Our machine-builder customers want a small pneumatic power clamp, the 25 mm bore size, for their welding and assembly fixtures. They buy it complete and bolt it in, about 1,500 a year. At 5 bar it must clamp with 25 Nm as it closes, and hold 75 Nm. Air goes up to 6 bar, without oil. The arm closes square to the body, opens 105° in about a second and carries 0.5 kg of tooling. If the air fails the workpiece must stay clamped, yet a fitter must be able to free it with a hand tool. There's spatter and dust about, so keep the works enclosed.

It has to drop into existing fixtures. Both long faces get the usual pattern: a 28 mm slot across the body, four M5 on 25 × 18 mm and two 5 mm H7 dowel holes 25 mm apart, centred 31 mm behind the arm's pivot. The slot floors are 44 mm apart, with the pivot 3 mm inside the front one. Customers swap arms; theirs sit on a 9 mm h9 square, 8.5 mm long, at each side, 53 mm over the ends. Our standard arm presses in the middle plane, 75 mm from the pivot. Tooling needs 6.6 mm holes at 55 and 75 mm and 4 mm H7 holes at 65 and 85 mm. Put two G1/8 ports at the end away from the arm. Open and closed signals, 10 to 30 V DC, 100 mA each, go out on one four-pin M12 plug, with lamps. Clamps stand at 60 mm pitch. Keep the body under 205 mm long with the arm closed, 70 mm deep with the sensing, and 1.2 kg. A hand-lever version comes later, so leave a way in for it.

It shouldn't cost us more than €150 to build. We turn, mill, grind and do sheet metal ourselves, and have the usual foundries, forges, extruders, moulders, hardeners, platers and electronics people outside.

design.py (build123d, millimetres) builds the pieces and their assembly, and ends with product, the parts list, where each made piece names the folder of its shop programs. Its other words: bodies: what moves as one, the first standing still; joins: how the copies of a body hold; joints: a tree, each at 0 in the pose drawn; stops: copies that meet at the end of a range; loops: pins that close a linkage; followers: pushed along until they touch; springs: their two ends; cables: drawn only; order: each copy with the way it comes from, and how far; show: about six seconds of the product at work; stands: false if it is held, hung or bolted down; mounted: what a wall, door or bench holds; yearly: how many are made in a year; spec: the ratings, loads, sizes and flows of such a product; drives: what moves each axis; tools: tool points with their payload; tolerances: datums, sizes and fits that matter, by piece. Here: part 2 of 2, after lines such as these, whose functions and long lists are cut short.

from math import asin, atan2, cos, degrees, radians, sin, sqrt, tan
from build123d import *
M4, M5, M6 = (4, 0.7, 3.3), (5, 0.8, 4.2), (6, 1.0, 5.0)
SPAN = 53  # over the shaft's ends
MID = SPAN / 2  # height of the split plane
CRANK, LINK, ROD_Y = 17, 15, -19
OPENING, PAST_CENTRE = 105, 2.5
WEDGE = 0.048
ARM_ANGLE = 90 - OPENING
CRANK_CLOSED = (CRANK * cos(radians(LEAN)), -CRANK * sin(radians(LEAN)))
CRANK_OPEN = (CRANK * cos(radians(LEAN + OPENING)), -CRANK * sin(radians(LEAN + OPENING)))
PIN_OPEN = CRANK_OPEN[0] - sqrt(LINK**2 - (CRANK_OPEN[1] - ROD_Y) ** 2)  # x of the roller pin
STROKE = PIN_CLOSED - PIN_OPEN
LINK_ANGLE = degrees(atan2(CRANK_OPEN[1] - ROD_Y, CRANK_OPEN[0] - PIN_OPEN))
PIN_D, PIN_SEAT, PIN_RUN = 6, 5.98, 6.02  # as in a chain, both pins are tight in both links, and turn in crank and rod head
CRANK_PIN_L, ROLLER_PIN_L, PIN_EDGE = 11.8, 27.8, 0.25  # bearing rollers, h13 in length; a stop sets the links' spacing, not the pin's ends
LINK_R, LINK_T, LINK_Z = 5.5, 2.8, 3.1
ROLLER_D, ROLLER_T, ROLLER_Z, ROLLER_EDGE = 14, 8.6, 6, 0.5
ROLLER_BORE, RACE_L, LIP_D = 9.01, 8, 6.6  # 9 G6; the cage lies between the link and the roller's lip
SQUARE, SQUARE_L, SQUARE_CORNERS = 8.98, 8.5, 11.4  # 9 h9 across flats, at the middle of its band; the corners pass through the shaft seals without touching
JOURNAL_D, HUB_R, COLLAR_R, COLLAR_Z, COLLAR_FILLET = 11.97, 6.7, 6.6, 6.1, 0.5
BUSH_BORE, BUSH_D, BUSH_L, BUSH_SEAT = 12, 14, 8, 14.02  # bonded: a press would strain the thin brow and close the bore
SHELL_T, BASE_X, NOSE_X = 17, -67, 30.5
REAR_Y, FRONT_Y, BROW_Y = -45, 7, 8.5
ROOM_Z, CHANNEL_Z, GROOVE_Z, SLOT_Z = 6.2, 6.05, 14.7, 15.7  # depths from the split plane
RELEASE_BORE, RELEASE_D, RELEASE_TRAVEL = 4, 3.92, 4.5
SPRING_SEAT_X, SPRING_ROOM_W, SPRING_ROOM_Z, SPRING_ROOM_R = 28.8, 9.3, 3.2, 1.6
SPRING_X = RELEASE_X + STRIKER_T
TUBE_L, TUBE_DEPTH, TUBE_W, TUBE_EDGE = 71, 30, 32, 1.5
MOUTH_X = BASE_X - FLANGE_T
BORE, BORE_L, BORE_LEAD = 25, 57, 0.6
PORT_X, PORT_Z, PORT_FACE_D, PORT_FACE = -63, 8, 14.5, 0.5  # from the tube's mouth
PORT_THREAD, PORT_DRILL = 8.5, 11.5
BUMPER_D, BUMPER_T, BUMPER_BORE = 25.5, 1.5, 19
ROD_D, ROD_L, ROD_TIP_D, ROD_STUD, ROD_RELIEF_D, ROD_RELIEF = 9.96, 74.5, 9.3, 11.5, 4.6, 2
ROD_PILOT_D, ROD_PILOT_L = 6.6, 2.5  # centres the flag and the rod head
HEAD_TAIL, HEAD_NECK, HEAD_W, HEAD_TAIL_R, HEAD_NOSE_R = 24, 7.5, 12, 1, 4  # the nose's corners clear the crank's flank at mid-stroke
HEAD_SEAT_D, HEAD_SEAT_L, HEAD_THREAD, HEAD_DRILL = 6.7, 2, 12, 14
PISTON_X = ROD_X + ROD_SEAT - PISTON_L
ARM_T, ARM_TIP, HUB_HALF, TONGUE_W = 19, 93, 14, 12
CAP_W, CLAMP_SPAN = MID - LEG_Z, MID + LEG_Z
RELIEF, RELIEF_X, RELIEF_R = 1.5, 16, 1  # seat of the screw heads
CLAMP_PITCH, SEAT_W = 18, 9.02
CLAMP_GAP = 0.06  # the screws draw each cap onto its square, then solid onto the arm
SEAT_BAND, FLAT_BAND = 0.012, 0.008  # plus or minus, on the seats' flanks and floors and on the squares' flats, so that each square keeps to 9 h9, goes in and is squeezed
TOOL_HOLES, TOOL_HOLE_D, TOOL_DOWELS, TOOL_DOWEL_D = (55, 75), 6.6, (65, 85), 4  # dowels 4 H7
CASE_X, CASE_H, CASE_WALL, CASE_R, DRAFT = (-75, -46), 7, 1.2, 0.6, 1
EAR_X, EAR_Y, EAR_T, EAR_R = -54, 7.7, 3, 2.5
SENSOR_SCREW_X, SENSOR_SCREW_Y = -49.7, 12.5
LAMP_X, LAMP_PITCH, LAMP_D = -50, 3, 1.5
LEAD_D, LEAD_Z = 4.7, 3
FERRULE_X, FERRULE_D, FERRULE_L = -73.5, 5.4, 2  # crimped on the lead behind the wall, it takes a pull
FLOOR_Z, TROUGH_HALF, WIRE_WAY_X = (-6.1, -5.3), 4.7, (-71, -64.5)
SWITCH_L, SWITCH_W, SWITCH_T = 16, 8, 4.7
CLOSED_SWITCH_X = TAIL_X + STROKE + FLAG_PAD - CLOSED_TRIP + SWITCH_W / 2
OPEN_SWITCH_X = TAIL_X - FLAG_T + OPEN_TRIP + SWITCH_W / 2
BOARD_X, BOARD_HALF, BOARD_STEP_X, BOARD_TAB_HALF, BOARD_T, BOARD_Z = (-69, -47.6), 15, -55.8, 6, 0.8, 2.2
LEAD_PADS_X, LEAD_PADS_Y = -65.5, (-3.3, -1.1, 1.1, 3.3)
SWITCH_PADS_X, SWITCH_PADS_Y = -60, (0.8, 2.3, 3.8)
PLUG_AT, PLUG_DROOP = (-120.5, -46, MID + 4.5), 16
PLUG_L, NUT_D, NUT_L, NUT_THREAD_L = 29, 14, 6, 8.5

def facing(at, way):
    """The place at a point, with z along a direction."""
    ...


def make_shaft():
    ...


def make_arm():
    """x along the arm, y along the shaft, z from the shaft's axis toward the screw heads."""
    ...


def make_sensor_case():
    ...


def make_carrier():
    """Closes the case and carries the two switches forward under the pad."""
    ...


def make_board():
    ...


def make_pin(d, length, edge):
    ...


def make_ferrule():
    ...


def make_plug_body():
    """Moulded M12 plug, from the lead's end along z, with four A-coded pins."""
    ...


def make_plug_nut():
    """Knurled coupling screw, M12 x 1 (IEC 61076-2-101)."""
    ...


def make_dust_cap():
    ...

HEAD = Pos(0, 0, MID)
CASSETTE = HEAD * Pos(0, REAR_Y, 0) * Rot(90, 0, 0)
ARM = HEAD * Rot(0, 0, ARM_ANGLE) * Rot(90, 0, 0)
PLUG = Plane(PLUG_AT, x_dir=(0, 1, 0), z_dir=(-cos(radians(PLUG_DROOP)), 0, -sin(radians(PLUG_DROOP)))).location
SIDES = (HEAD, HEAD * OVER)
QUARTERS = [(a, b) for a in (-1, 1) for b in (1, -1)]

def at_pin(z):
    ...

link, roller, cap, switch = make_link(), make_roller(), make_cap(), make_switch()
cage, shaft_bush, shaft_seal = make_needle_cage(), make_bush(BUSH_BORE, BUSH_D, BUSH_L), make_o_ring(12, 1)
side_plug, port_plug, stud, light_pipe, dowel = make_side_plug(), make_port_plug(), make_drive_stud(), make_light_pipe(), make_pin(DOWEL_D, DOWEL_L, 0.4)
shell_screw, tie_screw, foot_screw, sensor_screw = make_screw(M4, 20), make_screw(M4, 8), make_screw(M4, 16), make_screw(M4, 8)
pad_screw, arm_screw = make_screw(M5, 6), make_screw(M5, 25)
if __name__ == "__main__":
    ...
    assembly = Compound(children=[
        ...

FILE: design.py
        *[at_pin(s * (LINK_Z + LINK_T)) * Rot(0, 0, LINK_ANGLE) * Rot(90 + 90 * s, 0, 0) * link for s in (1, -1)],  # Link
        *[Pos(PIN_OPEN, ROD_Y) * side * Pos(0, 0, ROLLER_Z) * roller for side in SIDES],  # Roller
        *[at_pin(s * (ROLLER_Z + RACE_L / 2)) * cage for s in (1, -1)],  # Needle cage
        HEAD * Rot(0, 0, -OPENING) * make_shaft(),  # Crank shaft-1
        HEAD * Pos(*CRANK_OPEN, -CRANK_PIN_L / 2) * make_pin(PIN_D, CRANK_PIN_L, PIN_EDGE),  # Crank pin-1
        ARM * make_arm(),  # Arm-1
        *[ARM * Pos(0, s * CLAMP_SPAN / 2, 0) * cap for s in (1, -1)],  # Arm cap
        *[ARM * Pos(a * CLAMP_PITCH / 2, b * CLAMP_SPAN / 2, ARM_T - RELIEF) * arm_screw for a, b in QUARTERS],  # Arm screw
        CASSETTE * make_sensor_case(),  # Sensor case-1
        CASSETTE * make_carrier(),  # Switch carrier-1
        CASSETTE * Pos(0, 0, BOARD_Z) * make_board(),  # Sensor board-1
        *[CASSETTE * Pos(x, SWITCH_W / 2 - TROUGH_HALF, FLOOR_Z[0]) * switch for x in (CLOSED_SWITCH_X, OPEN_SWITCH_X)],  # Inductive switch
        CASSETTE * facing((FERRULE_X, 0, LEAD_Z), (1, 0, 0)) * make_ferrule(),  # Lead ferrule-1
        *[CASSETTE * Pos(LAMP_X, s * LAMP_PITCH, CASE_H) * light_pipe for s in (1, 0, -1)],  # Light pipe
        *[CASSETTE * Pos(SENSOR_SCREW_X, s * SENSOR_SCREW_Y, EAR_T) * sensor_screw for s in (1, -1)],  # Sensor screw
        PLUG * make_plug_body(),  # M12 plug-1
        PLUG * Pos(0, 0, PLUG_L) * make_plug_nut(),  # Plug nut-1
        PLUG * Pos(0, 0, PLUG_L + NUT_L) * make_dust_cap(),  # Dust cap-1
    ])


def copies(name, count):
    return [f"{name}-{k + 1}" for k in range(count)]


def put(names, way=None, travel=30):
    step = {"put": [names] if isinstance(names, str) else names}
    return step | {"from": list(way), "travel": travel} if way else step


def in_cassette(at, way):
    """A cable's point and direction, given in the cassette's coordinates."""
    return ["frame", [at[0], REAR_Y - at[2], MID + at[1]], [way[0], -way[2], way[1]]]


def switch_wire(side, k, colour):
    """From a switch's tail through the carrier's floor to its hole in the board."""
    tail = (CLOSED_SWITCH_X if side > 0 else OPEN_SWITCH_X) - SWITCH_L
    y, z, turn = side * (1 + k), FLOOR_Z[0] - SWITCH_T / 2, sum(WIRE_WAY_X) / 2
    lane = [(x, SWITCH_W / 2, z + 1 - k) for x in (OPEN_SWITCH_X + 3, OPEN_SWITCH_X - SWITCH_L - 1)]  # beside the other switch
    run = [in_cassette(at, BACK) for at in ([(tail, 0, z + 1 - k), *lane, (turn + 3, y, z)] if side > 0 else [(tail, y, z)])]
    rise = [in_cassette((turn, y, sum(FLOOR_Z) / 2), (0, 0, 1)), in_cassette(((turn + SWITCH_PADS_X) / 2, y, -2), (1, 0, 0.3))]
    return {"d": 0.6, "finish": f"{colour} plastic", "through": [*run, *rise, in_cassette((SWITCH_PADS_X, side * SWITCH_PADS_Y[k], BOARD_Z), (0, 0, 1))]}


def lead_core(k, colour):
    """From the end of the lead's sheath to its pad."""
    start = (FERRULE_X + FERRULE_L, k - 1.5, LEAD_Z + 0.6)
    return {"d": 1, "finish": f"{colour} plastic", "through": [in_cassette(start, (1, 0, 0)), in_cassette((LEAD_PADS_X, LEAD_PADS_Y[k], BOARD_Z + BOARD_T + 0.5), (1, 0, 0))]}


def seat_tolerances(side, ys):
    """The seats of the arm (1) or a cap (-1), from its joint face."""
    floors = [[0, y, side * SQUARE / 2] for y in ys]
    flanks = [[s * SEAT_W / 2, y, side * SQUARE / 4] for y in ys for s in (-1, 1)]
    return {"datums": [[HUB_HALF - 1, ys[0], side * CLAMP_GAP / 2]], "features": [{"at": at, "place": SEAT_BAND} for at in floors + flanks]}


def square_tolerances():
    """All flats of both squares, from the journals."""
    flats = [[a * SQUARE / 2, b * SQUARE / 2, s * (MID - SQUARE_L / 2)] for a, b in ((1, 0), (-1, 0), (0, 1), (0, -1)) for s in (-1, 1)]
    return {"datums": [[JOURNAL_D / 2, 0, ROOM_Z + BUSH_L / 2]], "features": [{"at": at, "place": FLAT_BAND} for at in flats]}


def in_port(side):
    return [MOUTH_X + PORT_X, ROD_Y - TUBE_DEPTH / 2 + PORT_THREAD, MID + side * PORT_Z]


def in_bore(x):
    return [x, ROD_Y, MID + (ROD_D + BORE) / 4]


X, Y, Z = (1, 0, 0), (0, 1, 0), (0, 0, 1)
BACK, REAR, BELOW = (-1, 0, 0), (0, -1, 0), (0, 0, -1)
ARM_REAR = (sin(radians(ARM_ANGLE)), -cos(radians(ARM_ANGLE)), 0)
ARM_FRONT = (-ARM_REAR[0], -ARM_REAR[1], 0)
PLUG_WAY = (-cos(radians(PLUG_DROOP)), 0, -sin(radians(PLUG_DROOP)))
TOOL_POINT = list((ARM * Pos(TOOL_HOLES[1], 0, 0)).position)
CLEAR_ALU, DARK_STEEL, M12_LEAD = "aluminium", "#5d5a56 steel", "moulded M12 x 1 plug, 4 pins, 30 V 4 A, on its lead"

product = {
    "name": "Pneumatic toggle-lock power clamp, 25 mm bore",
    "yearly": 1500,
    "pieces": {
        "Lower shell": {"folder": "lower_shell", "material": "aluminium 7075-T6", "finish": CLEAR_ALU},
        "Upper shell": {"folder": "upper_shell", "material": "aluminium 7075-T6", "finish": CLEAR_ALU},
        "Cylinder": {"folder": "cylinder", "material": "aluminium 6061-T6", "finish": CLEAR_ALU},
        "Flange": {"folder": "flange", "material": "aluminium 6061-T6", "finish": CLEAR_ALU},
        "Gland": {"folder": "gland", "material": "aluminium 6061-T6", "finish": CLEAR_ALU},
        "Piston": {"folder": "piston", "material": "aluminium 6061-T6", "finish": CLEAR_ALU},
        "Rod": {"folder": "rod", "material": "steel C45", "finish": "chrome",
                "threads": [{"male": True, "d": M6[0], "pitch": M6[1], "from": [0, 0, ROD_L + ROD_PILOT_L + ROD_RELIEF], "to": [0, 0, ROD_L + ROD_STUD]}]},
        "Rod head": {"folder": "rod_head", "material": "alloy steel 42CrMo4", "finish": "blackened steel",
                     "threads": [{"male": False, "d": M6[0], "pitch": M6[1], "from": [HEAD_SEAT_L - HEAD_TAIL, 0, 0], "to": [HEAD_THREAD - HEAD_TAIL, 0, 0]}]},
        "Flag": {"folder": "flag", "material": "steel DC01", "finish": "zinc steel"},
        "Bumper": {"folder": "bumper", "material": "rubber NBR", "finish": "black rubber"},
        "Link": {"folder": "link", "material": "tool steel O1", "finish": "steel"},
        "Roller": {"folder": "roller", "material": "bearing steel 100Cr6", "finish": "steel"},
        "Roller track": {"folder": "roller_track", "material": "tool steel O1", "finish": "steel"},
        "Crank shaft": {"folder": "crank_shaft", "material": "case-hardening steel 16MnCr5", "finish": "steel"},
        "Release pin": {"folder": "release_pin", "material": "alloy steel 42CrMo4", "finish": "zinc steel"},
        "Striker": {"folder": "striker", "material": "alloy steel 42CrMo4", "finish": "blackened steel"},
        "Stop post": {"folder": "stop_post", "material": "bearing steel 100Cr6", "finish": "steel"},
        "Release spring": {"folder": "release_spring", "material": "stainless steel 304", "finish": "stainless steel"},
        "Arm": {"folder": "arm", "material": "alloy steel 42CrMo4", "finish": DARK_STEEL},
        "Arm cap": {"folder": "arm_cap", "material": "alloy steel 42CrMo4", "finish": DARK_STEEL},
        "Rating plate": {"folder": "rating_plate", "material": "aluminium 5052-H32", "finish": CLEAR_ALU},
        "Sensor case": {"folder": "sensor_case", "material": "PBT-GF30", "finish": "#1f232b plastic"},
        "Switch carrier": {"folder": "switch_carrier", "material": "PBT-GF30", "finish": "#1f232b plastic"},
        "Sensor board": {"folder": "sensor_board", "material": "FR4", "finish": "green plastic"},
        "Shell screw": {"bought": "ISO4762 M4x20"},
        "Tie screw": {"bought": "ISO4762 M4x8", "finish": "zinc steel"},
        "Flange screw": {"bought": "ISO4762 M4x16", "finish": "zinc steel"},
        "Sensor screw": {"bought": "ISO4762 M4x8", "finish": "zinc steel"},
        "Mounting screw": {"bought": "ISO4762 M5x6", "finish": "zinc steel"},
        "Arm screw": {"bought": "ISO4762 M5x25", "finish": "zinc steel"},
        "Piston screw": {"bought": "ISO4762 M5x10"},
        "Post screw": {"bought": "ISO4026 M4x6"},
        "Dowel": {"bought": "ISO2338 4x12"},
        "Crank pin": {"bought": "bearing needle roller 6 x 11.8", "material": "bearing steel 100Cr6", "finish": "steel"},
        "Roller pin": {"bought": "bearing needle roller 6 x 27.8", "material": "bearing steel 100Cr6", "finish": "steel"},
        "Needle cage": {"bought": "needle roller and cage assembly K 6 x 9 x 8 TN", "material": "bearing steel 100Cr6", "finish": "steel", "grams": 1},
        "Shaft bush": {"bought": "solid bronze bush 12 x 14 x 8", "material": "phosphor bronze", "finish": "bronze"},
        "Rod bush": {"bought": "steel-backed bronze bush 10 x 12 x 8", "material": "phosphor bronze", "finish": "bronze"},
        "Shaft seal": {"bought": "ORING 12x1", "material": "rubber NBR"},
        "Gland seal": {"bought": "ORING 23.5x1.5", "material": "rubber NBR"},
        "Rod end seal": {"bought": "ORING 5.5x1", "material": "rubber NBR"},
        "Rod seal": {"bought": "pneumatic rod lip seal NBR 10 x 15 x 3.6", "material": "rubber NBR", "finish": "black rubber"},
        "Piston seal": {"bought": "pneumatic piston seal NBR for a 25 bore", "material": "rubber NBR", "finish": "black rubber"},
        "Sealing ball": {"bought": "BALL 5.5"},
        "Side plug": {"bought": "barbed blanking plug for an 8 hole", "material": "TPE", "finish": "#34363f plastic"},
        "Port plug": {"bought": "push-in shipping plug G1/8 with tab", "material": "LDPE", "finish": "#e8221a plastic"},
        "Drive stud": {"bought": "grooved drive stud ISO 8746 2 x 3", "material": "cold-heading steel C10C", "finish": "zinc steel"},
        "Inductive switch": {"bought": "flat inductive proximity sensor 16 x 8 x 4.7, range 1.5, PNP, 10-30 V 100 mA", "material": "PA6-GF30", "finish": "black plastic", "grams": 1.5},
        "Lead ferrule": {"bought": "crimp ferrule for a 4.7 lead", "material": "brass C260", "finish": "brass"},
        "Light pipe": {"bought": "flanged light pipe 1.5", "material": "PC", "finish": "clear"},
        "M12 plug": {"bought": M12_LEAD, "material": "TPU", "finish": "#2c3033 plastic", "grams": 7},
        "Plug nut": {"bought": M12_LEAD, "material": "brass C360", "finish": "nickel", "grams": 6},
        "Dust cap": {"bought": "push-on dust cap for M12", "material": "LDPE", "finish": "#dde8f2 plastic"},
    },
    "bodies": {
        "frame": ["Lower shell-1"],
        "piston": ["Piston-1", "Piston seal-1", "Piston screw-1", "Rod end seal-1", "Rod-1", "Flag-1", "Rod head-1"],
        "links": [*copies("Link", 2), "Roller pin-1", "Crank pin-1"],
        "upper roller": ["Roller-1", "Needle cage-1"],
        "lower roller": ["Roller-2", "Needle cage-2"],
        "arm": ["Crank shaft-1", "Arm-1", *copies("Arm cap", 2), *copies("Arm screw", 4)],
        "release pin": ["Release pin-1", "Striker-1", "Release spring-1"],
    },
    "joins": [
        # Retaining compound only keeps the bushes from turning; they are shut in between their shoulders and the crank
        ["Shaft bush-1", "Upper shell-1", "glue"], ["Shaft bush-2", "Lower shell-1", "glue"],
        *[[pin, "Lower shell-1", "press"] for pin in copies("Dowel", 2)],
        ["Side plug-1", "Upper shell-1", "press"], ["Side plug-2", "Lower shell-1", "press"],
        *[[name, "Upper shell-1", "press"] for name in copies("Drive stud", 2)],
        *[[name, "Cylinder-1", "press"] for name in ("Sealing ball-1", "Bumper-1")],
        # Shipping plugs and dust cap only stick on the threads' crests, are pulled off before use and hold no pressure
        *[[name, "Cylinder-1", "press"] for name in copies("Port plug", 2)], ["Dust cap-1", "Plug nut-1", "press"],
        ["Gland-1", "Flange-1", "press"], ["Rod bush-1", "Gland-1", "press"],
        *[[pin, link, "press"] for pin in ("Roller pin-1", "Crank pin-1") for link in copies("Link", 2)],
        # The tested cassette is potted: one resin, which isn't drawn, bonds all of these and seals the lead's entry
        *[[name, "Switch carrier-1", "glue"] for name in ("Sensor case-1", "Sensor board-1", "Lead ferrule-1", *copies("Inductive switch", 2))],
        *[[name, "Sensor case-1", "glue"] for name in copies("Light pipe", 3)],
        ["Striker-1", "Release pin-1", "press"],
    ],
    "joints": [
        {"name": "stroke", "type": "slide", "on": "frame", "moves": "piston", "at": [PISTON_X, ROD_Y, MID], "axis": X, "range": [0, STROKE]},
        {"name": "toggle", "type": "hinge", "on": "piston", "moves": "links", "at": [PIN_OPEN, ROD_Y, MID], "axis": Z},
        # The arm stands square on its post; play and stretch take up the 0.17 degrees of the wedge
        {"name": "pivot", "type": "hinge", "on": "frame", "moves": "arm", "at": [0, 0, MID], "axis": Z, "range": [0, OPENING + degrees(WEDGE / CRANK_CLOSED[0])]},
        # The rollers idle: on the track while the links push, and on the groove's other wall while they pull
        {"name": "upper roller", "type": "hinge", "on": "links", "moves": "upper roller", "at": [PIN_OPEN, ROD_Y, MID + ROLLER_Z + ROLLER_T / 2], "axis": Z},
        {"name": "lower roller", "type": "hinge", "on": "links", "moves": "lower roller", "at": [PIN_OPEN, ROD_Y, MID - ROLLER_Z - ROLLER_T / 2], "axis": Z},
        {"name": "release", "type": "slide", "on": "frame", "moves": "release pin", "at": [NOSE_X, ROD_Y, MID], "axis": X, "range": [0, RELEASE_TRAVEL]},
    ],
    "loops": [{"between": ["links", "arm"], "at": [*CRANK_OPEN, MID], "axis": Z}],
    "followers": [{"joint": "release", "between": ["Striker-1", "Rod head-1"], "toward": -1}],
    "springs": [{"copy": "Release spring-1", "from": ["frame", [SPRING_SEAT_X, ROD_Y, MID]], "to": ["release pin", [SPRING_X, ROD_Y, MID]]}],
    "stops": [{"joint": "stroke", "at": 0, "between": ["Piston-1", "Bumper-1"]},
              {"joint": "stroke", "at": STROKE, "between": ["Rod head-1", "Striker-1"]},
              {"joint": "release", "at": RELEASE_TRAVEL, "between": ["Striker-1", "Upper shell-1"]},
              {"joint": "pivot", "at": OPENING, "between": ["Crank shaft-1", "Stop post-1"]}],
    # Closing force at 5 and at 6 bar; on opening the rod takes a sixth off it
    "drives": [{"joint": "stroke", "by": ["Cylinder-1", "Piston-1"], "rated": 245, "peak": 295, "speed": 40}],
    "tools": [{"on": "Arm-1", "at": TOOL_POINT, "payload_kg": 0.5}],
    # Air: up to 6 bar from the host's 5/2 valve; the upper port closes the arm, the lower one opens it.
    # Rail L+: 10 to 30 V, fused in the host, 0.25 A at most, through pins 1 and 3 of the M12 plug and the lead to the board.
    # Closed switch: three wires to J2, red lamp, out on pin 4 (100 mA). Open switch: three wires to J3, yellow lamp, out on pin 2 (100 mA).
    # The clamp has no motor, brake or stop button; the host guards the closing arm, and its stop circuit cuts the valve.
    "cables": [
        {"d": LEAD_D, "finish": "#2c3033 rubber", "through": [in_cassette((FERRULE_X + FERRULE_L, 0, LEAD_Z), BACK), in_cassette((CASE_X[0] - 2, 0, LEAD_Z), BACK),
                                                              ["frame", [-97, -47.5, MID + 2.4], [-1, 0.05, 0.17]], ["frame", list(PLUG_AT), list(PLUG_WAY)]]},
        *[lead_core(k, colour) for k, colour in enumerate(("white", "blue", "brown", "black"))],
        *[switch_wire(side, k, colour) for side in (1, -1) for k, colour in enumerate(("brown", "blue", "black"))],
    ],
    # Both pins, the cages, the bushes and the track get lithium grease with MoS2; seals and bore get cylinder grease.
    # The rod's stud (the rod held in a collet) and the piston screw, 3 N m each, the arm screws, 6 N m, and the post screw get threadlocker.
    # The pins are pressed into the lower link down to a stepped anvil, and the upper link down to a stop, 2 x LINK_Z from it: the linkage is then captive.
    # With the head shut and the toggle locked, the post is turned until the crank has no play, then 5 degrees more, and its screw is tightened.
    # Switch wires and lead are soldered to the open board, and tested, before the case goes on. The cassette is screwed down
    # where the red lamp just lights with the release pin held CLOSED_TRIP short of its travel.
    "order": [
        put("Lower shell-1"), put("Shaft seal-2", Z), put("Shaft bush-2", Z),
        put([*copies("Dowel", 2), "Stop post-1"], Z), put("Roller track-1", Z, 40), put("Roller-2", Z, 40), put("Needle cage-2", Z, 40),
        {"group": "release", "steps": [put("Release pin-1"), put("Release spring-1", BACK), put("Striker-1", BACK)]},
        put("@release", Z),
        {"group": "piston", "steps": [put("Piston-1"), put("Piston seal-1", BACK), put("Rod end seal-1", X)]},
        {"group": "flange", "steps": [put("Gland-1"), put("Rod seal-1", X), put("Rod bush-1", X), put("Gland seal-1", BACK), put("Flange-1", X)]},
        {"group": "tube", "steps": [put("Cylinder-1"), put("Sealing ball-1", BACK), put("Bumper-1", X, 65)]},
        {"group": "pin link", "steps": [put("Link-2"), put(["Roller pin-1", "Crank pin-1"], Z)]},
        {"group": "drive", "steps": [
            put("Rod-1"), put("Flag-1", X), put("Rod head-1", X), put("@flange", BACK, 70), put("@piston", BACK), put("Piston screw-1", BACK),
            put("@tube", BACK, 65), put(copies("Tie screw", 4), X), put("@pin link", BELOW, 35), put("Crank shaft-1", Z, 45), put("Link-1", Z)]},
        put("@drive", Z, 50), put("Needle cage-1", Z), put("Roller-1", Z),
        {"group": "upper shell", "steps": [put("Upper shell-1"), put("Shaft seal-1", BELOW), put("Shaft bush-1", BELOW)]},
        put("@upper shell", Z, 40), put(copies("Shell screw", 4), BELOW), put(copies("Flange screw", 4), BACK, 90), put("Post screw-1", X),
        put("Rating plate-1", Z), put(copies("Drive stud", 2), Z), put("Side plug-1", Z), put("Side plug-2", BELOW),
        {"group": "case", "steps": [put("Sensor case-1"), put(copies("Light pipe", 3), Y)]},
        {"group": "cassette", "steps": [put("Switch carrier-1"), put(copies("Inductive switch", 2), Y), put("Sensor board-1", REAR), put("Lead ferrule-1", REAR), put("@case", REAR)]},
        {"put": ["@cassette"], "path": [[-52, 0, 0], [0, -30, 0]]}, put(copies("Sensor screw", 2), REAR),
        put("Arm-1", ARM_REAR, 100), put(copies("Arm cap", 2), ARM_FRONT), put(copies("Arm screw", 4), ARM_REAR, 35),
        put(copies("Mounting screw", 4), REAR), put("Port plug-2", REAR), put("Port plug-1", REAR),
        put(["M12 plug-1", "Plug nut-1"], REAR), put("Dust cap-1", PLUG_WAY),
    ],
    "show": [{"light": True, "seconds": 0.4}, {"move": {"stroke": STROKE}, "seconds": 1.4}, {"light": True, "seconds": 0.8}, {"move": {"stroke": 0}, "seconds": 1.2},
             {"move": {"stroke": STROKE}, "seconds": 1.1}, {"move": {"stroke": 0}, "seconds": 1.1}],
    "tolerances": {"Crank shaft": square_tolerances(), "Arm": seat_tolerances(1, (CLAMP_SPAN / 2, -CLAMP_SPAN / 2)), "Arm cap": seat_tolerances(-1, (0,))},
    "stands": False,
    "mounted": ["Lower shell-1", "Upper shell-1"],
    "spec": {
        "grams": 1000, "volts": 24, "size": [None, None, SPAN],
        "mates": [["Cylinder-1", "G1/8"], ["Upper shell-1", "M5"], ["Lower shell-1", "M5"]],
        # No one torque holds through the swing: at 5 bar it is 2.6 to 3.8 N m through most of it, and the rated 25 N m in the last 0.2 degrees
        "work": [{"drive": "stroke", "by": "fluid", "out": "pivot", "travel": OPENING, "rated": 245}],
        "loads": [{"joint": "pivot", "newton_metres": 75}, {"in": "Cylinder-1", "bar": 6}],
        "flows": [{"of": "air", "bar": 6, "in": in_port(1), "out": in_bore(MOUTH_X - BORE_L + BUMPER_T / 2), "bore": 2},
                  {"of": "air", "bar": 6, "in": in_port(-1), "out": in_bore(MOUTH_X - BORE_L / 2), "bore": 2}],
    },
}
